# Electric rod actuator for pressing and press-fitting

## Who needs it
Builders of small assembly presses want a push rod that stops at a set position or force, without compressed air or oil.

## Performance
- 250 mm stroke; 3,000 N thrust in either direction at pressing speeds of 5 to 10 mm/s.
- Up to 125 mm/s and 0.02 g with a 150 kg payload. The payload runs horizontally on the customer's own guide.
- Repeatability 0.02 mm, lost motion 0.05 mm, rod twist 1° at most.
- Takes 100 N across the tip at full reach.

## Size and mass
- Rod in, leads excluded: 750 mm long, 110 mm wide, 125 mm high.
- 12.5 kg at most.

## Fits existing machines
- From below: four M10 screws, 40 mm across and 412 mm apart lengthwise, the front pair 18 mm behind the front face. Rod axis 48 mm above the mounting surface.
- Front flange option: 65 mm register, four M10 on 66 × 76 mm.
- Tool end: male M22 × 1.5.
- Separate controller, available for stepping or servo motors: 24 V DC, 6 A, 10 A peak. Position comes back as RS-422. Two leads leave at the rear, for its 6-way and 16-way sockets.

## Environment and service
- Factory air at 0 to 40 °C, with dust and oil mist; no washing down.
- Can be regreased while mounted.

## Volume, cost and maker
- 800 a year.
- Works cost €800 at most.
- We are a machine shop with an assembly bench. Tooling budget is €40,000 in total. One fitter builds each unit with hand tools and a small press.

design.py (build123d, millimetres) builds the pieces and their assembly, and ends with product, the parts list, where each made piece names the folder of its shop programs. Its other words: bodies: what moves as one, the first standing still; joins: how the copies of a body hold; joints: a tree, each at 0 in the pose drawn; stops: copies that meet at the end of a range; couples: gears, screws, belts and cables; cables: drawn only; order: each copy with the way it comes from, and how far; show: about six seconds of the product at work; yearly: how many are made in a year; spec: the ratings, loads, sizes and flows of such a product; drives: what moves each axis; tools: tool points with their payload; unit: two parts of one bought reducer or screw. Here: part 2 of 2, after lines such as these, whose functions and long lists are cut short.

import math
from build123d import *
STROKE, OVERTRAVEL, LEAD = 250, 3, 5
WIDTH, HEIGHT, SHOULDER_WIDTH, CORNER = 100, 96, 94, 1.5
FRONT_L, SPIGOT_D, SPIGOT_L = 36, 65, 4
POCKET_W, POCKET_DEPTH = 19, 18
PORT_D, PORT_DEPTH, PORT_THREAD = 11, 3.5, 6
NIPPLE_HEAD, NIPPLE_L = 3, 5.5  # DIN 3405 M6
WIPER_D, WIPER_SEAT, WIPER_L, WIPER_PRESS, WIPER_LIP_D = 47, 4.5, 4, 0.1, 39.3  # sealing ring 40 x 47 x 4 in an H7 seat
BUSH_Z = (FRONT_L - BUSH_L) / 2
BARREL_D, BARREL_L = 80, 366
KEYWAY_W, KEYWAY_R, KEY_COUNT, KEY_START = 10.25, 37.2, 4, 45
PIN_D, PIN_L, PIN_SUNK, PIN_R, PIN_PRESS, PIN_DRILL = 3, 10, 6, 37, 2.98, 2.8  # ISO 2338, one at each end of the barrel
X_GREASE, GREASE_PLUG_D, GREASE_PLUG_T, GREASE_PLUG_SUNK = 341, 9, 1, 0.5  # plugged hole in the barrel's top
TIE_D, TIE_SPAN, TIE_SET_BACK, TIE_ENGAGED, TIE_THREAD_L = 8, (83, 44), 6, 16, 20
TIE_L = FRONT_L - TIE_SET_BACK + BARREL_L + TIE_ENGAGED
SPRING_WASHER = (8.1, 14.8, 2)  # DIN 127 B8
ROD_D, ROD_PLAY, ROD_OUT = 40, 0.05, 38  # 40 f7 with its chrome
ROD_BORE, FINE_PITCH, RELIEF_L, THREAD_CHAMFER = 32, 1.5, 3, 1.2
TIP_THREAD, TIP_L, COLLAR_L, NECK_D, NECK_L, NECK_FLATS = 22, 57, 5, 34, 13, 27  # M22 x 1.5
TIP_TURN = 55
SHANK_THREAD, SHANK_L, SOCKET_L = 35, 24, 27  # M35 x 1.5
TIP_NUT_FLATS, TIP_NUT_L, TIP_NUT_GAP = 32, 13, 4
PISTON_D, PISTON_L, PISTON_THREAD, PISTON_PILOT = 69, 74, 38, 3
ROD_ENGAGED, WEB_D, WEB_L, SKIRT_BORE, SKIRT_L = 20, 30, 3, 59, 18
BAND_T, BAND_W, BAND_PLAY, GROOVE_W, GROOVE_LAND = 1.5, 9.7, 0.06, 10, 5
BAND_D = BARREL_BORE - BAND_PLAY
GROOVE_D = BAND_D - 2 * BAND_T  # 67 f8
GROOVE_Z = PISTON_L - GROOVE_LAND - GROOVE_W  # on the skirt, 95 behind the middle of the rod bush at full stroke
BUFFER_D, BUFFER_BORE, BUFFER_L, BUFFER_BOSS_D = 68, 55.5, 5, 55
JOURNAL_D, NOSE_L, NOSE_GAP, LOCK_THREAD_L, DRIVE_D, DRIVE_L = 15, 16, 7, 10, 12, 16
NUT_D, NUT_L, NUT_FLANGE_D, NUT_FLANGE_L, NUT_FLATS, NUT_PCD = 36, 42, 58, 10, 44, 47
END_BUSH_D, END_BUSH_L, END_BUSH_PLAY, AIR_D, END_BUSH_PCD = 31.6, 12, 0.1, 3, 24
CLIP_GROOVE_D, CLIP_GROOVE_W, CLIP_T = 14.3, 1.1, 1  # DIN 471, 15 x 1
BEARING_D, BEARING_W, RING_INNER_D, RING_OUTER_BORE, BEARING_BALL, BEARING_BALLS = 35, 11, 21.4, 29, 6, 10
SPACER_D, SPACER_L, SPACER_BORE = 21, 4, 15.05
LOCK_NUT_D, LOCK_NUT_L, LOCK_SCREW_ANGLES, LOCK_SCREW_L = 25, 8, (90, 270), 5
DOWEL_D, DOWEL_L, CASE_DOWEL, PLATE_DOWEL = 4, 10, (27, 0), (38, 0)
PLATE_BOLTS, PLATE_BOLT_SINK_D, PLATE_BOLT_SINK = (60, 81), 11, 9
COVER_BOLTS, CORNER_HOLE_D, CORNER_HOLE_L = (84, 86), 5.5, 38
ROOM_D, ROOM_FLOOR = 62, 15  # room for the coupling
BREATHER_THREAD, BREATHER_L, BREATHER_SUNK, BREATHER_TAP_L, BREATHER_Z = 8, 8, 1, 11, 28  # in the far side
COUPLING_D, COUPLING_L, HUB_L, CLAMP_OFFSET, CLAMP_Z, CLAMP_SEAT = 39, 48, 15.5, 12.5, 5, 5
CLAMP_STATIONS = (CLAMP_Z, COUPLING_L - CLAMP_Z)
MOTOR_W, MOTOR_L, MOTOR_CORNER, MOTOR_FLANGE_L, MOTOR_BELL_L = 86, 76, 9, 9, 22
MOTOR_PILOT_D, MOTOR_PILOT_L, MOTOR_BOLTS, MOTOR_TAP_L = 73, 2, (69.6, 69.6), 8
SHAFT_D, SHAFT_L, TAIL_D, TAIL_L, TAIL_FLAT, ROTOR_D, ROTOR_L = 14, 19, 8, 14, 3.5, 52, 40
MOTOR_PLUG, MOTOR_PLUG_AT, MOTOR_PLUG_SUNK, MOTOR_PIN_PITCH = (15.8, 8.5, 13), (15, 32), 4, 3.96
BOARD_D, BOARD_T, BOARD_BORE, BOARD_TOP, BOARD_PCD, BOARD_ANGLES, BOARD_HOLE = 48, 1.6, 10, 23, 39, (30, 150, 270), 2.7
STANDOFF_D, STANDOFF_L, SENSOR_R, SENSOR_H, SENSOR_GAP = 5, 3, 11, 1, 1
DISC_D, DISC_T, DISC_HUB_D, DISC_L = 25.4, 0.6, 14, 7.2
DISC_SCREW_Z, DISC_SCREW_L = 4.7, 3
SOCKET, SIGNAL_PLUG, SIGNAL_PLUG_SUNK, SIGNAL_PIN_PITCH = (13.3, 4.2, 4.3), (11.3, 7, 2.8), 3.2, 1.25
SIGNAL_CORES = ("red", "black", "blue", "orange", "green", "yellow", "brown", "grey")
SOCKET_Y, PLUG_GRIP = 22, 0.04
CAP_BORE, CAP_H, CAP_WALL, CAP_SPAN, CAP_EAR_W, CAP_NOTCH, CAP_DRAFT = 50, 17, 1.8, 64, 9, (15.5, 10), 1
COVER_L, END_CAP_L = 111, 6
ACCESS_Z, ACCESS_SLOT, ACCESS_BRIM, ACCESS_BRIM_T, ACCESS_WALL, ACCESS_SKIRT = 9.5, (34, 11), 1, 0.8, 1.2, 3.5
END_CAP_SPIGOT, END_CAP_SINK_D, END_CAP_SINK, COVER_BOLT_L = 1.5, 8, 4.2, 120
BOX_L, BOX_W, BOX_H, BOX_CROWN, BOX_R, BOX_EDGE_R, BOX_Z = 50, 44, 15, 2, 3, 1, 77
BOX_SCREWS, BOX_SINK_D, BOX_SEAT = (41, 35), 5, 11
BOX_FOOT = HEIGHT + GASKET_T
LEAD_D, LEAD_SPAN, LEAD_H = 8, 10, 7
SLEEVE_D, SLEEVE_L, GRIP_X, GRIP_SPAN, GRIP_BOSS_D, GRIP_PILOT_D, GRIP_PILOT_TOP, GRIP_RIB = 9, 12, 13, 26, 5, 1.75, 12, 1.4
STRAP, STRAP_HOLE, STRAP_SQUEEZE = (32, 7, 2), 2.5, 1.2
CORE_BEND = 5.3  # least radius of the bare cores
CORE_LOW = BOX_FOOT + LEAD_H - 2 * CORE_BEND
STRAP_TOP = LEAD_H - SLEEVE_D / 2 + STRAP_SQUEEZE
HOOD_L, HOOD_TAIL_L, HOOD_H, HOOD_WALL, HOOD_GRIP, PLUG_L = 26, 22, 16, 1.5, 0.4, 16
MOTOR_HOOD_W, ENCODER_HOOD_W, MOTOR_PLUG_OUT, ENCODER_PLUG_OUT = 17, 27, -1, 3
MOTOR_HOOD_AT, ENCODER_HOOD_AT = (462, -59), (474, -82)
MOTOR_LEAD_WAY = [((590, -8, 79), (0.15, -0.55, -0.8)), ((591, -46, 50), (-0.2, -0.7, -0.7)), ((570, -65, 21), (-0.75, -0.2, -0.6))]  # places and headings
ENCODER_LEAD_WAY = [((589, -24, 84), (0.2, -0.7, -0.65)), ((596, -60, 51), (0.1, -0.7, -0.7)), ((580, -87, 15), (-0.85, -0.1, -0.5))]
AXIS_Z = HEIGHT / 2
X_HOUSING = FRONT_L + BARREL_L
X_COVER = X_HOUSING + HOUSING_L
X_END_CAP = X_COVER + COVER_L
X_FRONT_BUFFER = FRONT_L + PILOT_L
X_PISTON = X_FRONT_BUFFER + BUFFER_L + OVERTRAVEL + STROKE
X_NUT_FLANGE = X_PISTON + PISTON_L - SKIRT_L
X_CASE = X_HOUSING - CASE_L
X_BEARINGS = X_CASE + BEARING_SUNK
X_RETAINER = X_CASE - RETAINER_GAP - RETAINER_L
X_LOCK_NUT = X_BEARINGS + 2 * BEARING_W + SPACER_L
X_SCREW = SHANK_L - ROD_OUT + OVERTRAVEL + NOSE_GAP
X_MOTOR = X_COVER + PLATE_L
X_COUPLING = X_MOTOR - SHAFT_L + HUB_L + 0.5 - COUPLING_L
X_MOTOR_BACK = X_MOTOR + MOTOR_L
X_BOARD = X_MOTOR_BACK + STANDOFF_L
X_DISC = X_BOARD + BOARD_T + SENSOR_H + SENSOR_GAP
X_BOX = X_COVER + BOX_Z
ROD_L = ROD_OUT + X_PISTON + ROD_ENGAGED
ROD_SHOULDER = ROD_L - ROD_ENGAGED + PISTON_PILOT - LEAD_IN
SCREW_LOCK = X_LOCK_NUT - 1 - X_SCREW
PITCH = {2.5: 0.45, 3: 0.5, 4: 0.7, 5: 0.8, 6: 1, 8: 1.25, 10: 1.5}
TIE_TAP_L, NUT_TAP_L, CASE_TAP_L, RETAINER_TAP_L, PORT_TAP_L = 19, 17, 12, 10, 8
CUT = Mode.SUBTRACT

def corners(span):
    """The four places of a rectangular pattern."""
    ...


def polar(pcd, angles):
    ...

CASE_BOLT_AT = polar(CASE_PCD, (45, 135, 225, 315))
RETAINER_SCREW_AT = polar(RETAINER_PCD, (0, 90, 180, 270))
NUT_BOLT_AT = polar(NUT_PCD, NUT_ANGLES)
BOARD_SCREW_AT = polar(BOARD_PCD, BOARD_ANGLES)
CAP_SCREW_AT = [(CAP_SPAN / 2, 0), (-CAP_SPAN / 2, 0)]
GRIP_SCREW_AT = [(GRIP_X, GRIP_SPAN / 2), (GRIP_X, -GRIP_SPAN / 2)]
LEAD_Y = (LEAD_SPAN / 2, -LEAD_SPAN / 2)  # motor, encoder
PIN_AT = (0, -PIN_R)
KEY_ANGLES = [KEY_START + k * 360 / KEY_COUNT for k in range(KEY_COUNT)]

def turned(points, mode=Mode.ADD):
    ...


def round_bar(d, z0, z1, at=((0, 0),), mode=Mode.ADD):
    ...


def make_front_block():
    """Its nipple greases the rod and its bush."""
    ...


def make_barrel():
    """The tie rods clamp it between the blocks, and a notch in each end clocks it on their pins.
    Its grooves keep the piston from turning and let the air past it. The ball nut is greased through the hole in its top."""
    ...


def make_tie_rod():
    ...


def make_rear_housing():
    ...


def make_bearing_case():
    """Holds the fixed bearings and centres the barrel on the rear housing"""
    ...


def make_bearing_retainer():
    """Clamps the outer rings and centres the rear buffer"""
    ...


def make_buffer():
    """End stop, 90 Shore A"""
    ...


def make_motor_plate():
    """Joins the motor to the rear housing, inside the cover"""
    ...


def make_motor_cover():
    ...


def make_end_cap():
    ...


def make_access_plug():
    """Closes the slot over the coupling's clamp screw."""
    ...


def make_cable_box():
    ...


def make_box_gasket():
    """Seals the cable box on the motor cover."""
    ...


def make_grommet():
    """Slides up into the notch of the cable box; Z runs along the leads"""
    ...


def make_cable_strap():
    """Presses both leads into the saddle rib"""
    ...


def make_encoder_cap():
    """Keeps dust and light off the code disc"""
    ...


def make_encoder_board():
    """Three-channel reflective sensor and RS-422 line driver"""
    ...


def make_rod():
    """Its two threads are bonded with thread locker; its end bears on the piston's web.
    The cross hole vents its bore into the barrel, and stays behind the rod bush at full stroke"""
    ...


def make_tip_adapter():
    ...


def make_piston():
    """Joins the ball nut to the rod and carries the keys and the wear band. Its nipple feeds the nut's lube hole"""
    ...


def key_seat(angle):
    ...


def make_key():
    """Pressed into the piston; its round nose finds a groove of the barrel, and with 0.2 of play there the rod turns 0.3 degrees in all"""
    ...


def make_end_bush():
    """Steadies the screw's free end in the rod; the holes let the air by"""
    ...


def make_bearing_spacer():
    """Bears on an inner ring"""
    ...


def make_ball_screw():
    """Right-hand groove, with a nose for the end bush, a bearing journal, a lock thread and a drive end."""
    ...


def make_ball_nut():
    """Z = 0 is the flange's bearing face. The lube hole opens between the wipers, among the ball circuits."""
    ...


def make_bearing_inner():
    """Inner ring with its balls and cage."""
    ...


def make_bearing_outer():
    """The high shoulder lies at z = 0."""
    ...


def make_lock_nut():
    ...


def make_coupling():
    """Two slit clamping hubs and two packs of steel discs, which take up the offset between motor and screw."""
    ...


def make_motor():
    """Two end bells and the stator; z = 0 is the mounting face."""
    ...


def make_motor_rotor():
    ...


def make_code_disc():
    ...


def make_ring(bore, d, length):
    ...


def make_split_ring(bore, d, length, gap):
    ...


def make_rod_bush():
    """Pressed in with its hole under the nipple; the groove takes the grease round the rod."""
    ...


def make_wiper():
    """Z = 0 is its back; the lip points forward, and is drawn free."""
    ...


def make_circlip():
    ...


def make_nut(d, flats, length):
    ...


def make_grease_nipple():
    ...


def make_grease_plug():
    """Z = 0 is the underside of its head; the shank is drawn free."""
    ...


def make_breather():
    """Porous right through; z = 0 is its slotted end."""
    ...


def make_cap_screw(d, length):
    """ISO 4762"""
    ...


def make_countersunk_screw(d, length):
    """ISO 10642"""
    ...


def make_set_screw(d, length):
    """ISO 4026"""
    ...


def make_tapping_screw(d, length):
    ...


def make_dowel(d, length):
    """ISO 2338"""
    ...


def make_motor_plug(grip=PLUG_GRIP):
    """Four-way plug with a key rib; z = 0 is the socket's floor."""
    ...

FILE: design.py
def make_signal_plug(grip=PLUG_GRIP):
    """Y = 0 is the socket's mouth."""
    width, length, height = SIGNAL_PLUG
    with BuildPart() as plug:
        with Locations((0, length / 2 - SIGNAL_PLUG_SUNK, SOCKET[2] / 2)):
            Box(width + grip, length, height)
            with Locations((0, 0, height / 2)):  # key rib
                Box(width / 3, length, 0.6)
    return plug.part


def make_signal_socket():
    with BuildPart() as socket:
        Box(*SOCKET, align=(Align.CENTER, Align.MAX, Align.MIN))
        add(make_signal_plug(grip=0), mode=CUT)
    return socket.part


def make_sleeve():
    """Heat-shrunk over the end of a lead's jacket, where the cores come out; one solid with that end"""
    with BuildPart() as sleeve:
        round_bar(SLEEVE_D, -SLEEVE_L / 2, SLEEVE_L / 2)
    return sleeve.part


def make_hood(width, plug_out):
    """Soft hood over a lead's plug; z = 0 is its mouth."""
    with BuildPart() as hood:
        with BuildSketch():
            RectangleRounded(width, HOOD_H, 3)
        extrude(amount=HOOD_L)
        fillet(hood.faces().sort_by(Axis.Z)[-1].edges(), 1.5)
        turned([(0, HOOD_L), (HOOD_H - 3.5, HOOD_L), (LEAD_D + 1, HOOD_L + HOOD_TAIL_L), (0, HOOD_L + HOOD_TAIL_L)])
        with BuildSketch():
            RectangleRounded(width - 2 * HOOD_WALL - HOOD_GRIP, HOOD_H - 2 * HOOD_WALL - HOOD_GRIP, 1.5)
        extrude(amount=PLUG_L - plug_out, mode=CUT)
        round_bar(LEAD_D, 0, HOOD_L + HOOD_TAIL_L, mode=CUT)
    return hood.part


def make_lead_plug(hood_width, ways):
    """Keyed plug with two rows of contacts; z = 0 is its face."""
    width, height = hood_width - 2 * HOOD_WALL, HOOD_H - 2 * HOOD_WALL
    with BuildPart() as plug:
        with BuildSketch():
            RectangleRounded(width, height, 1.5)
        extrude(amount=PLUG_L)
        with BuildSketch():
            with GridLocations((width - 4) / (ways // 2), 4, ways // 2, 2):
                Rectangle((width - 4) / (ways // 2) - 1, 2.6)
            with Locations((0, height / 2)):
                Rectangle(3, 2)
        extrude(amount=PLUG_L / 2, mode=CUT)
    return plug.part


# ---------------------------------------------------------------- places


def at(x, across=0, up=0):
    """On the axis at station x, with the piece's Z toward the motor."""
    return Location(Plane((x, across, AXIS_Z + up), x_dir=(0, 1, 0), z_dir=(1, 0, 0)))


def forward(x, across=0, up=0):
    """The same, with the piece's Z toward the tip."""
    return at(x, across, up) * Rot(180, 0, 0)


def on_top(x, y=0, z=0):
    return Pos(x, y, HEIGHT + z)


def in_box(x=0, y=0, z=0):
    """From the middle of the cable box's rim."""
    return Pos(X_BOX + x, y, BOX_FOOT + z)


def radial(x, angle, r):
    """A screw that points at the axis."""
    out = Vector(*polar(2, [angle])[0])
    return at(x) * Location(Plane(out * r, z_dir=out))


if __name__ == "__main__":
    tie_rod, tie_washer, tie_nut = make_tie_rod(), make_split_ring(*SPRING_WASHER, 0.8), make_nut(TIE_D, 13, 6.8)
    buffer, key, spacer, sleeve, nipple = make_buffer(), make_key(), make_bearing_spacer(), make_sleeve(), make_grease_nipple()
    dowel, barrel_pin = make_dowel(DOWEL_D, DOWEL_L), make_dowel(PIN_D, PIN_L)
    inner_ring, outer_ring = make_bearing_inner(), make_bearing_outer()
    standoff = make_ring(BOARD_HOLE, STANDOFF_D, STANDOFF_L)
    nut_bolt, case_bolt, plate_bolt, motor_bolt = make_cap_screw(6, 25), make_cap_screw(5, 25), make_cap_screw(6, 55), make_cap_screw(5, 20)
    cover_bolt, clamp_screw, box_screw = make_cap_screw(4, COVER_BOLT_L), make_cap_screw(4, 16), make_cap_screw(2.5, 16)
    board_screw, cap_screw, strap_screw = make_cap_screw(2.5, 10), make_cap_screw(3, 8), make_tapping_screw(2.2, 9.5)
    retainer_screw, lock_screw = make_countersunk_screw(4, 12), make_set_screw(4, LOCK_SCREW_L)
    bearing_places = [at(X_BEARINGS), forward(X_BEARINGS + 2 * BEARING_W)]
    hood_z = HOOD_H / 2 - AXIS_Z

    assembly = Compound(children=[
        at(0) * make_front_block(),  # Front block-1
        at(BUSH_Z) * make_rod_bush(),  # Rod bush-1
        at(WIPER_SEAT - SPIGOT_L) * make_wiper(),  # Wiper-1
        on_top(FRONT_L / 2, 0, -PORT_DEPTH) * nipple,  # Grease nipple-1
        *[at(x) * buffer for x in (X_FRONT_BUFFER, X_CASE - BUFFER_L)],  # Buffer
        at(FRONT_L) * make_barrel(),  # Barrel-1
        *[at(x, *PIN_AT) * barrel_pin for x in (FRONT_L - PIN_SUNK, X_HOUSING + PIN_SUNK - PIN_L)],  # Barrel pin
        radial(X_GREASE, 90, BARREL_D / 2 - GREASE_PLUG_SUNK) * make_grease_plug(),  # Grease plug-1
        *[at(TIE_SET_BACK, y, z) * Rot(0, 0, -math.copysign(45, y)) * tie_rod for y, z in corners(TIE_SPAN)],  # Tie rod
        *[forward(POCKET_DEPTH, y, z) * Rot(0, 0, 90) * tie_washer for y, z in corners(TIE_SPAN)],  # Spring washer
        *[forward(POCKET_DEPTH - SPRING_WASHER[2], y, z) * Rot(0, 0, 30) * tie_nut for y, z in corners(TIE_SPAN)],  # Tie rod nut
        at(X_HOUSING) * make_rear_housing(),  # Rear housing-1
        radial(X_HOUSING + BREATHER_Z, 0, WIDTH / 2 - BREATHER_SUNK) * make_breather(),  # Breather-1
        *[at(x - DOWEL_L / 2, *place) * dowel for x, place in ((X_HOUSING, CASE_DOWEL), (X_COVER, PLATE_DOWEL))],  # Dowel
        at(X_CASE) * make_bearing_case(),  # Bearing case-1
        *[at(X_HOUSING + ROOM_FLOOR, y, z) * case_bolt for y, z in CASE_BOLT_AT],  # Case bolt
        *[place * outer_ring for place in bearing_places],  # Bearing outer ring
        *[place * inner_ring for place in bearing_places],  # Bearing inner ring
        at(X_RETAINER) * make_bearing_retainer(),  # Bearing retainer-1
        *[forward(X_RETAINER, y, z) * retainer_screw for y, z in RETAINER_SCREW_AT],  # Retainer screw
        at(X_SCREW) * make_ball_screw(),  # Ball screw-1
        *[at(x) * spacer for x in (X_BEARINGS - SPACER_L, X_LOCK_NUT - SPACER_L)],  # Bearing spacer
        at(X_LOCK_NUT) * make_lock_nut(),  # Lock nut-1
        *[radial(X_LOCK_NUT + LOCK_NUT_L / 2, a, JOURNAL_D / 2 + LOCK_SCREW_L) * lock_screw for a in LOCK_SCREW_ANGLES],  # Lock screw
        at(X_SCREW + NOSE_L - END_BUSH_L + END_BUSH_PLAY) * make_end_bush(),  # End bush-1
        at(X_SCREW + NOSE_L - END_BUSH_L - CLIP_T) * make_circlip(),  # Circlip-1
        at(X_COUPLING) * make_coupling(),  # Coupling-1
        *[Pos(X_COUPLING + z, CLAMP_OFFSET, AXIS_Z + CLAMP_SEAT) * clamp_screw for z in CLAMP_STATIONS],  # Clamp screw
        at(X_NUT_FLANGE) * make_ball_nut(),  # Ball nut-1
        *[at(X_NUT_FLANGE + NUT_FLANGE_L, y, z) * nut_bolt for y, z in NUT_BOLT_AT],  # Nut bolt
        at(X_PISTON) * make_piston(),  # Piston-1
        radial(X_GREASE, 90, PISTON_D / 2 - PORT_DEPTH) * nipple,  # Grease nipple-2
        *[at(X_PISTON) * Location(key_seat(a)) * key for a in KEY_ANGLES],  # Key
        at(X_PISTON + GROOVE_Z + (GROOVE_W - BAND_W) / 2) * make_split_ring(GROOVE_D, BAND_D, BAND_W, 2),  # Wear band-1
        at(-ROD_OUT) * make_rod(),  # Rod-1
        at(-ROD_OUT) * Rot(0, 0, TIP_TURN) * make_tip_adapter(),  # Tip adapter-1
        forward(-ROD_OUT - COLLAR_L - NECK_L - TIP_NUT_GAP) * Rot(0, 0, 30) * make_nut(TIP_THREAD, TIP_NUT_FLATS, TIP_NUT_L),  # Tip nut-1
        at(X_COVER) * make_motor_plate(),  # Motor plate-1
        *[forward(X_HOUSING + PLATE_BOLT_SINK, y, z) * plate_bolt for y, z in corners(PLATE_BOLTS)],  # Plate bolt
        at(X_MOTOR) * make_motor(),  # Motor-1
        at(X_MOTOR) * make_motor_rotor(),  # Motor rotor-1
        *[at(X_MOTOR + MOTOR_FLANGE_L, y, z) * motor_bolt for y, z in corners(MOTOR_BOLTS)],  # Motor bolt
        at(X_MOTOR_BACK - MOTOR_PLUG_SUNK, *MOTOR_PLUG_AT) * make_motor_plug(),  # Motor plug-1
        *[at(X_MOTOR_BACK, y, z) * standoff for y, z in BOARD_SCREW_AT],  # Board spacer
        at(X_BOARD) * make_encoder_board(),  # Encoder board-1
        *[at(X_BOARD + BOARD_T, y, z) * board_screw for y, z in BOARD_SCREW_AT],  # Board screw
        at(X_BOARD + BOARD_T, 0, SOCKET_Y) * make_signal_socket(),  # Encoder socket-1
        at(X_BOARD + BOARD_T, 0, SOCKET_Y) * make_signal_plug(),  # Encoder plug-1
        at(X_DISC) * make_code_disc(),  # Code disc-1
        radial(X_DISC + DISC_SCREW_Z, 90, TAIL_FLAT + DISC_SCREW_L) * make_set_screw(3, DISC_SCREW_L),  # Disc screw-1
        at(X_MOTOR_BACK) * make_encoder_cap(),  # Encoder cap-1
        *[at(X_MOTOR_BACK + CAP_WALL, y, z) * cap_screw for y, z in CAP_SCREW_AT],  # Cap screw
        at(X_COVER) * make_motor_cover(),  # Motor cover-1
        on_top(X_COVER + ACCESS_Z) * Rot(0, 0, 90) * make_access_plug(),  # Access plug-1
        at(X_END_CAP) * make_end_cap(),  # End cap-1
        *[at(X_END_CAP + END_CAP_L - END_CAP_SINK, y, z) * cover_bolt for y, z in corners(COVER_BOLTS)],  # Cover bolt
        on_top(X_BOX) * make_box_gasket(),  # Box gasket-1
        in_box() * make_cable_box(),  # Cable box-1
        *[in_box(x, y, BOX_SEAT) * box_screw for x, y in corners(BOX_SCREWS)],  # Box screw
        at(X_BOX + BOX_L / 2, 0, BOX_FOOT - AXIS_Z) * make_grommet(),  # Grommet-1
        *[at(X_BOX + GRIP_X, y, BOX_FOOT + LEAD_H - AXIS_Z) * sleeve for y in LEAD_Y],  # Lead sleeve
        in_box(GRIP_X, 0, STRAP_TOP - STRAP[2]) * Rot(0, 0, 90) * make_cable_strap(),  # Cable strap-1
        *[in_box(x, y, STRAP_TOP - STRAP[2]) * Rot(180, 0, 0) * strap_screw for x, y in GRIP_SCREW_AT],  # Strap screw
        at(*MOTOR_HOOD_AT, hood_z) * make_hood(MOTOR_HOOD_W, MOTOR_PLUG_OUT),  # Motor lead hood-1
        at(MOTOR_HOOD_AT[0] - MOTOR_PLUG_OUT, MOTOR_HOOD_AT[1], hood_z) * make_lead_plug(MOTOR_HOOD_W, 6),  # Motor lead plug-1
        at(*ENCODER_HOOD_AT, hood_z) * make_hood(ENCODER_HOOD_W, ENCODER_PLUG_OUT),  # Encoder lead hood-1
        at(ENCODER_HOOD_AT[0] - ENCODER_PLUG_OUT, ENCODER_HOOD_AT[1], hood_z) * make_lead_plug(ENCODER_HOOD_W, 16),  # Encoder lead plug-1
    ])


def copies(name, count):
    return [f"{name}-{k + 1}" for k in range(count)]


def made(folder, material, finish, **more):
    return {"folder": folder, "material": material, "finish": finish, **more}


def bought(name, material, finish, grams, **more):
    return {"bought": name, "material": material, "finish": finish, "grams": grams, **more}


def thread(male, d, pitch, start, end):
    return {"male": male, "d": d, "pitch": pitch, "from": list(start), "to": list(end)}


def axial_thread(male, d, pitch, z0, z1, x=0, y=0):
    return thread(male, d, pitch, (x, y, z0), (x, y, z1))


def put(names, way=None, travel=None, **more):
    step = {"put": [names] if isinstance(names, str) else names, **more}
    return {**step, "from": list(way), "travel": travel} if way else step


FRONT, BACK, ABOVE, BELOW, FAR_SIDE = (-1, 0, 0), (1, 0, 0), (0, 0, 1), (0, 0, -1), (0, 1, 0)
ANODISED = "aluminium"
MOTOR = "two-phase hybrid stepper motor NEMA 34, 86 x 76, 1.8 deg, 4 N m, 5 A, 24 V, both shafts and the rear socket to order"
BALL_SCREW = "rolled ball screw 20 x 5 C10 with flanged nut, its lube hole in the body, balls graded for an axial play of 0.03 at most, and machined ends"
BEARING = "angular contact ball bearing 7202 B, 15 x 35 x 11, sealed, ground for preload in pairs"


def lead(y, way_points, hood_at, plug_out):
    """A jacketed lead from its sleeve through the grommet, down behind the end cap and into its plug."""
    z = BOX_FOOT + LEAD_H
    start = [["frame", [x, y, z], list(BACK)] for x in (X_BOX + GRIP_X + SLEEVE_L / 2, X_BOX + BOX_L / 2 + 3)]
    end = [["frame", [hood_at[0] + x, hood_at[1], HOOD_H / 2], list(FRONT)] for x in (HOOD_L + HOOD_TAIL_L + 2, PLUG_L - plug_out)]
    return {"d": LEAD_D, "finish": "black rubber", "through": start + [["frame", list(p), list(way)] for p, way in way_points] + end}


def core(d, colour, y, from_plug):
    """From its plug up through the window, round a slack loop and into its lead's sleeve."""
    high, end = BOX_FOOT + LEAD_H, X_BOX + GRIP_X - SLEEVE_L / 2
    loop = [((end - 3, y, CORE_LOW), FRONT), ((end - 3 - CORE_BEND, y, CORE_LOW + CORE_BEND), ABOVE), ((end - 3, y, high), BACK), ((end, y, high), BACK)]
    return {"d": d, "finish": f"{colour} plastic", "through": [["frame", list(p), list(way)] for p, way in from_plug + loop]}


def motor_core(k, colour):
    x, z = X_MOTOR_BACK - MOTOR_PLUG_SUNK + MOTOR_PLUG[2], AXIS_Z + MOTOR_PLUG_AT[1]
    pin, y = MOTOR_PLUG_AT[0] + (k - 1.5) * MOTOR_PIN_PITCH, LEAD_Y[0] + (k - 1.5) * 2
    return core(1.7, colour, y, [((x, pin, z), BACK), ((x + CORE_BEND, (pin + y) / 2, z + CORE_BEND), (0, -0.7, 0.7)), ((x, y, z + 2 * CORE_BEND), FRONT), ((X_MOTOR_BACK, y, CORE_LOW), FRONT)])


def encoder_core(k, colour):
    x, place = X_BOARD + BOARD_T + SOCKET[2] / 2, (len(SIGNAL_CORES) - 1) / 2 - k
    y, z = LEAD_Y[1] + place, AXIS_Z + SOCKET_Y + SIGNAL_PLUG[1] - SIGNAL_PLUG_SUNK
    return core(0.9, colour, y, [((x, place * SIGNAL_PIN_PITCH, z), ABOVE), ((x, y, CORE_LOW - CORE_BEND), ABOVE), ((x - CORE_BEND, y, CORE_LOW), FRONT)])


product = {
    "name": "High-thrust electric rod actuator, 100 mm body, 250 mm stroke",
    "yearly": 800,
    "pieces": {
        "Front block": made("front_block", "aluminium 6063-T6", ANODISED),
        "Barrel": made("barrel", "aluminium 6063-T6", ANODISED),
        "Tie rod": made("tie_rod", "stainless steel 304", "stainless steel", threads=[axial_thread(True, TIE_D, PITCH[TIE_D], z, z + TIE_THREAD_L) for z in (0, TIE_L - TIE_THREAD_L)]),
        "Rear housing": made("rear_housing", "aluminium 6063-T6", ANODISED, threads=[axial_thread(False, TIE_D, PITCH[TIE_D], 0, TIE_TAP_L, x, y) for x, y in corners(TIE_SPAN)]),
        "Bearing case": made("bearing_case", "aluminium 6061-T6", ANODISED),
        "Bearing retainer": made("bearing_retainer", "steel C45", "blackened steel"),
        "Bearing spacer": made("bearing_spacer", "steel C45", "blackened steel"),
        "Buffer": made("buffer", "rubber NBR", "black rubber"),
        "Rod": made("rod", "steel C45", "chrome", threads=[axial_thread(False, SHANK_THREAD, FINE_PITCH, 0, SOCKET_L), axial_thread(True, PISTON_THREAD, FINE_PITCH, ROD_SHOULDER + RELIEF_L, ROD_L)]),
        "Tip adapter": made("tip_adapter", "steel C45", "zinc steel", threads=[axial_thread(True, SHANK_THREAD, FINE_PITCH, RELIEF_L, SHANK_L), axial_thread(True, TIP_THREAD, FINE_PITCH, -TIP_L, -COLLAR_L - NECK_L - RELIEF_L)]),
        "Piston": made("piston", "aluminium 6061-T6", ANODISED, threads=[axial_thread(False, PISTON_THREAD, FINE_PITCH, PISTON_PILOT, ROD_ENGAGED - RELIEF_L)]),
        "Key": made("key", "acetal (POM)", "white plastic"),
        "End bush": made("end_bush", "acetal (POM)", "white plastic"),
        "Motor plate": made("motor_plate", "aluminium 6061-T6", ANODISED),
        "Motor cover": made("motor_cover", "aluminium 6063-T6", ANODISED),
        "End cap": made("end_cap", "aluminium 6061-T6", ANODISED),
        "Access plug": made("access_plug", "TPE", "#b4b6b8 plastic"),
        "Cable box": made("cable_box", "ABS", "#c4c6c9 paint"),
        "Box gasket": made("box_gasket", "rubber NBR", "black rubber"),
        "Grommet": made("grommet", "rubber NBR", "black rubber"),
        "Cable strap": made("cable_strap", "stainless steel 304", "stainless steel"),
        "Encoder cap": made("encoder_cap", "PC", "black plastic"),
        "Encoder board": made("encoder_board", "FR4", "green plastic"),
        "Motor": bought(MOTOR, "steel", "black paint", 1900, threads=[axial_thread(False, d, PITCH[d], MOTOR_L, MOTOR_L - MOTOR_TAP_L, x, y) for d, places in ((2.5, BOARD_SCREW_AT), (3, CAP_SCREW_AT)) for x, y in places]),
        "Motor rotor": bought(MOTOR, "steel", "steel", 700),
        "Ball screw": bought(BALL_SCREW, "steel", "steel", 880, threads=[axial_thread(True, JOURNAL_D, 1, SCREW_LOCK, SCREW_LOCK + LOCK_THREAD_L)]),
        "Ball nut": bought(BALL_SCREW, "steel", "steel", 300),
        "Bearing outer ring": bought(BEARING, "steel", "steel", 22),
        "Bearing inner ring": bought(BEARING, "steel", "steel", 23),
        "Lock nut": bought("precision lock nut M15x1, 25 x 8, with two locking pegs", "steel", "blackened steel", 18, threads=[axial_thread(False, JOURNAL_D, 1, 0, LOCK_NUT_L)] + [
            thread(False, 4, PITCH[4], (*a, LOCK_NUT_L / 2), (*b, LOCK_NUT_L / 2)) for a, b in zip(polar(LOCK_NUT_D, LOCK_SCREW_ANGLES), polar(JOURNAL_D, LOCK_SCREW_ANGLES))]),
        "Coupling": bought("double-disc clamping coupling 39 x 48, bores 12 and 14, 10 N m", "aluminium", "aluminium", 120, threads=[
            thread(False, 4, PITCH[4], (CLAMP_OFFSET, -0.5, z), (CLAMP_OFFSET, -13, z)) for z in CLAMP_STATIONS]),
        "Code disc": bought("reflective code disc 25.4, 800 lines and an index mark, on a hub of bore 8", "aluminium", "chrome", 3, threads=[
            thread(False, 3, PITCH[3], (0, DISC_HUB_D / 2, DISC_SCREW_Z), (0, TAIL_D / 2, DISC_SCREW_Z))]),
        "Rod bush": bought("lined plain bearing bush ISO 3547 40 x 44 x 30 with grease hole and groove", "bronze", "bronze", 62),
        "Wiper": bought("steel-cased lip sealing ring 40 x 47 x 4, NBR, as rod wiper", "rubber NBR", "black rubber", 4),
        "Wear band": bought("split guide ring for bore 70, 9.7 x 1.5, filled PTFE", "PTFE", "#5b4632 plastic", 12, flexible=True),
        "Circlip": bought("circlip DIN 471 15 x 1", "spring steel", "blackened steel", 1, flexible=True),
        "Grease nipple": bought("flush grease nipple DIN 3405 M6", "steel", "blackened steel", 2, threads=[axial_thread(True, PORT_THREAD, PITCH[PORT_THREAD], 0, -NIPPLE_L)]),
        "Grease plug": bought("push-in blanking plug for a 7 mm hole, NBR", "rubber NBR", "black rubber", 0.2),
        "Breather": bought("sintered bronze breather plug M8, slotted, flush", "bronze", "bronze", 2, threads=[axial_thread(True, BREATHER_THREAD, PITCH[BREATHER_THREAD], 0, -BREATHER_L)]),
        "Tip nut": bought("thin hexagon nut M22x1.5, 32 across flats", "steel", "zinc steel", 50, threads=[axial_thread(False, TIP_THREAD, FINE_PITCH, 0, TIP_NUT_L)]),
        "Spring washer": bought("spring washer DIN 127 B8", "spring steel", "stainless steel", 2),
        "Board spacer": bought("nylon spacer 5 x 2.7 x 3", "PA6", "white plastic", 0.1),
        "Encoder socket": bought("JST GH socket, 8-way, side entry, 1 A", "PA6", "white plastic", 0.3),
        "Encoder plug": bought("JST GH plug, 8-way, 1 A", "PA6", "white plastic", 0.2),
        "Motor plug": bought("JST VH plug, 4-way, 10 A", "PA6", "white plastic", 2),
        "Lead sleeve": bought("heat-shrink cable end sleeve 9 x 12", "rubber", "black rubber", 1),
        "Motor lead plug": bought("motor connector plug, 6-way, 10 A", "PA6", "white plastic", 5),
        "Encoder lead plug": bought("encoder connector plug, 16-way, 3 A", "PA6", "white plastic", 6),
        "Motor lead hood": bought("connector hood 17 x 16, soft PVC", "rubber", "black rubber", 6),
        "Encoder lead hood": bought("connector hood 27 x 16, soft PVC", "rubber", "black rubber", 8),
        "Tie rod nut": {"bought": "ISO4032 M8", "finish": "stainless steel"},
        "Dowel": {"bought": "ISO2338 4x10"},
        "Barrel pin": {"bought": "ISO2338 3x10"},
        "Nut bolt": {"bought": "ISO4762 M6x25"},
        "Case bolt": {"bought": "ISO4762 M5x25"},
        "Plate bolt": {"bought": "ISO4762 M6x55", "finish": "stainless steel"},
        "Motor bolt": {"bought": "ISO4762 M5x20"},
        "Cover bolt": bought("extra-long socket cap screw M4 x 120, part-threaded", "stainless steel", "stainless steel", 13, threads=[axial_thread(True, 4, PITCH[4], 20 - COVER_BOLT_L, -COVER_BOLT_L)]),
        "Clamp screw": {"bought": "ISO4762 M4x16"},
        "Box screw": {"bought": "ISO4762 M2.5x16", "finish": "stainless steel"},
        "Board screw": {"bought": "ISO4762 M2.5x10"},
        "Cap screw": {"bought": "ISO4762 M3x8"},
        "Retainer screw": {"bought": "ISO10642 M4x12"},
        "Lock screw": {"bought": "ISO4026 M4x5"},
        "Disc screw": {"bought": "ISO4026 M3x3"},
        "Strap screw": {"bought": "TAPPING 2.2x9.5"},
    },
    # The end bush floats on its journal, and the balls go round at their own speed; each is listed with what carries it
    "bodies": {
        "frame": [],
        "rod": ["Rod-1", "Tip adapter-1", "Tip nut-1", "Piston-1", "Wear band-1", "Ball nut-1", "Grease nipple-2", *copies("Key", KEY_COUNT), *copies("Nut bolt", 6)],
        "screw": ["Ball screw-1", "End bush-1", "Circlip-1", "Lock nut-1", "Coupling-1", "Motor rotor-1", "Code disc-1", "Disc screw-1",
                  *copies("Bearing inner ring", 2), *copies("Bearing spacer", 2), *copies("Lock screw", 2), *copies("Clamp screw", 2)],
    },
    # Threads in metal take medium thread locker; screws that bear on plastic have a nylon patch instead.
    # The tie-rod nuts take anti-seize paste and 6 N m on their spring washers. The tip nut stays free, to be jammed against the tool.
    "joins": [
        ["Rod bush-1", "Front block-1", "press"],
        ["Wiper-1", "Front block-1", "press"],
        ["Buffer-1", "Front block-1", "glue"],
        ["Buffer-2", "Bearing case-1", "glue"],
        ["Dowel-1", "Rear housing-1", "press"],
        ["Dowel-2", "Rear housing-1", "press"],
        ["Barrel pin-1", "Front block-1", "press"],
        ["Barrel pin-2", "Rear housing-1", "press"],
        ["Grease plug-1", "Barrel-1", "press"],
        *[[key, "Piston-1", "press"] for key in copies("Key", KEY_COUNT)],
        *[[screw, "Bearing case-1", "glue"] for screw in copies("Retainer screw", 4)],  # thread locker and 1 N m: they clamp the two outer rings against the case's shoulder
        ["Coupling-1", "Ball screw-1", "clamp"],
        ["Coupling-1", "Motor rotor-1", "clamp"],
        ["Access plug-1", "Motor cover-1", "press"],
        ["Encoder socket-1", "Encoder board-1", "solder"],
        ["Encoder plug-1", "Encoder socket-1", "press"],  # held by its latch
        ["Motor plug-1", "Motor-1", "press"],  # held by its latch
        ["Motor lead plug-1", "Motor lead hood-1", "press"],
        ["Encoder lead plug-1", "Encoder lead hood-1", "press"],
    ],
    # The working stroke is 0 to 250; homing and a fault use the overtravel, up to the buffers.
    # Homing touches the rear buffer only to find the turn, and takes zero from the first index pulse on the way out; the coupling is clamped with that pulse at 0.
    # The ball nut is greased at home: pull the barrel's plug, and set a pointed nozzle on the piston's nipple.
    # Displaced air passes the barrel's grooves, the vents round the bearings, the coupling's room and the breather.
    "joints": [
        {"name": "stroke", "type": "slide", "on": "frame", "moves": "rod", "at": [0, 0, AXIS_Z], "axis": list(FRONT), "range": [-OVERTRAVEL, STROKE + OVERTRAVEL]},
        {"name": "screw", "type": "hinge", "on": "frame", "moves": "screw", "at": [X_BEARINGS + BEARING_W, 0, AXIS_Z], "axis": list(BACK)},
    ],
    "stops": [
        {"joint": "stroke", "at": -OVERTRAVEL, "between": ["Piston-1", "Buffer-2"]},
        {"joint": "stroke", "at": STROKE + OVERTRAVEL, "between": ["Piston-1", "Buffer-1"]},
    ],
    "couples": [{"follows": "screw", "drive": "stroke", "ratio": 360 / LEAD, "between": ["Ball screw-1", "Ball nut-1"], "unit": True}],
    # 2.65 N m on a 5 mm lead at 90 % gives 3,000 N; the controller limits the current to that push.
    # Full push is given at creep speed only, and 125 mm/s with the payload alone. Without power the screw can run back.
    "drives": [{"joint": "stroke", "by": ["Motor-1", "Motor rotor-1"], "rated": 3000, "peak": 3000, "speed": 125, "brake": False}],
    # The payload rides on an outside guide.
    "tools": [{"on": "Tip adapter-1", "at": [-ROD_OUT - TIP_L, 0, AXIS_Z], "payload_kg": 150}],
    # Rails, both from the separate controller (24 V DC, 6 A, 10 A peak):
    #   motor power, 24 V chopped, 5 A a phase: two H-bridges > motor lead plug (10 A, four ways used) > motor lead, 4 x 0.75 mm2 > motor plug (10 A) > phases A and B
    #   encoder, 5 V, 0.2 A: controller > encoder lead plug > encoder lead, four twisted pairs in a shield > encoder plug > board; A, B and the index Z return as RS-422 pairs
    # The stop button's input opens the controller's relay, which cuts motor power. This version has no brake, fan or limit switch.
    "cables": [
        lead(LEAD_Y[0], MOTOR_LEAD_WAY, MOTOR_HOOD_AT, MOTOR_PLUG_OUT),
        lead(LEAD_Y[1], ENCODER_LEAD_WAY, ENCODER_HOOD_AT, ENCODER_PLUG_OUT),
        *[motor_core(k, colour) for k, colour in enumerate(("black", "green", "red", "blue"))],
        *[encoder_core(k, colour) for k, colour in enumerate(SIGNAL_CORES)],
    ],
    "order": [
        {"group": "front unit", "steps": [
            put("Front block-1"), put("Rod bush-1", BACK, 45), put("Barrel pin-1", BACK, 15),
            put("Wiper-1", FRONT, 10), put("Buffer-1", BACK, 10), put("Grease nipple-1", ABOVE, 12)]},
        {"group": "piston unit", "steps": [
            put("Piston-1"),
            *[put(f"Key-{k + 1}", (0, *polar(2, [a])[0]), 8) for k, a in enumerate(KEY_ANGLES)],
            put("Grease nipple-2", ABOVE, 12), put("Wear band-1", BACK, 20)]},
        {"group": "bearing unit", "steps": [
            put("Bearing case-1"),
            put(["Bearing outer ring-2", "Bearing inner ring-2"], FRONT, 30),
            put(["Bearing outer ring-1", "Bearing inner ring-1"], FRONT, 20),
            put("Bearing retainer-1", FRONT, 10), put(copies("Retainer screw", 4), FRONT, 15), put("Buffer-2", FRONT, 10)]},
        {"group": "screw unit", "steps": [
            put(["Ball screw-1", "Ball nut-1"]),
            put("@piston unit", FRONT, 395), put(copies("Nut bolt", 6), BACK, 35),
            put("Bearing spacer-1", BACK, 80), put("@bearing unit", BACK, 80), put("Bearing spacer-2", BACK, 50), put("Lock nut-1", BACK, 40),
            *[put(f"Lock screw-{k + 1}", (0, *polar(2, [a])[0]), 10) for k, a in enumerate(LOCK_SCREW_ANGLES)],
            put("Coupling-1", BACK, 20), put("Clamp screw-1", ABOVE, 30),
            put("End bush-1", FRONT, 20), put("Circlip-1", FRONT, 8), put("Rod-1", FRONT, 340)]},
        {"group": "motor unit", "steps": [
            put(["Motor-1", "Motor rotor-1"]),
            put("Motor plate-1", FRONT, 25), put(copies("Motor bolt", 4), BACK, 90),
            put(copies("Board spacer", 3), BACK, 15),
            {"group": "board unit", "steps": [put("Encoder board-1"), put("Encoder socket-1", BACK, 10)]},
            put("@board unit", BACK, 20), put(copies("Board screw", 3), BACK, 20),
            put("Code disc-1", BACK, 12), put("Disc screw-1", ABOVE, 40)]},
        # The two leads come as one harness with grommet, sleeves, hoods and all four plugs; each is listed where it reaches its place
        {"group": "cover unit", "steps": [
            put("Motor cover-1"),
            {"group": "box unit", "steps": [
                put("Cable box-1"), put("Grommet-1", BELOW, 16), put(copies("Lead sleeve", 2), BELOW, 16), put("Cable strap-1", BELOW, 10), put(copies("Strap screw", 2), BELOW, 15)]},
            put("Box gasket-1", ABOVE, 5), put("@box unit", ABOVE, 15), put(copies("Box screw", 4), ABOVE, 25), put("Access plug-1", ABOVE, 8)]},

        put("Rear housing-1"), put("Dowel-1", FRONT, 10), put("Dowel-2", BACK, 10), put("Barrel pin-2", FRONT, 10), put("Breather-1", FAR_SIDE, 12),
        put("@screw unit", FRONT, 70), put(copies("Case bolt", 4), BACK, 65),
        put("@motor unit", BACK, 25), put(copies("Plate bolt", 4), FRONT, 70), put("Clamp screw-2", ABOVE, 60),
        put("Barrel-1", FRONT, 445), put("Grease plug-1", ABOVE, 8), put(copies("Tie rod", 4), FRONT, 25),
        put("@front unit", FRONT, 90), put(copies("Spring washer", 4), FRONT, 25), put(copies("Tie rod nut", 4), FRONT, 25),
        put("@cover unit", BACK, 115), put("Encoder plug-1", path=[[0, 0, 5], [25, 0, 0]]), put("Motor plug-1", BACK, 30),
        put("Encoder cap-1", BACK, 25), put(copies("Cap screw", 2), BACK, 30),
        put("End cap-1", BACK, 10), put(copies("Cover bolt", 4), BACK, 130),
        put("Tip adapter-1", FRONT, 30), put("Tip nut-1", FRONT, 40),
        put("Motor lead hood-1", ABOVE, 30), put("Motor lead plug-1", FRONT, 20),
        put("Encoder lead hood-1", ABOVE, 30), put("Encoder lead plug-1", FRONT, 20),
    ],
    "show": [
        {"move": {"stroke": STROKE - 15}, "seconds": 2.4},
        {"move": {"stroke": STROKE}, "seconds": 1.2, "steady": True},
        {"move": {"stroke": STROKE}, "seconds": 0.4},
        {"move": {"stroke": 0}, "seconds": 2.5},
    ],
    "spec": {
        "grams": 11000,
        "volts": 24,
        "watts": 144,
        "size": [ROD_OUT + TIP_L + X_END_CAP + END_CAP_L, None, BOX_FOOT + BOX_H],
        "mates": [["Tip adapter-1", "M22x1.5"], ["Front block-1", "M10"], ["Rear housing-1", "M10"]],
        "loads": [{"on": "Tip adapter-1", "newtons": 3000, "way": list(way), "at": [-ROD_OUT - TIP_L, 0, AXIS_Z]} for way in (BACK, FRONT)],
    },
}
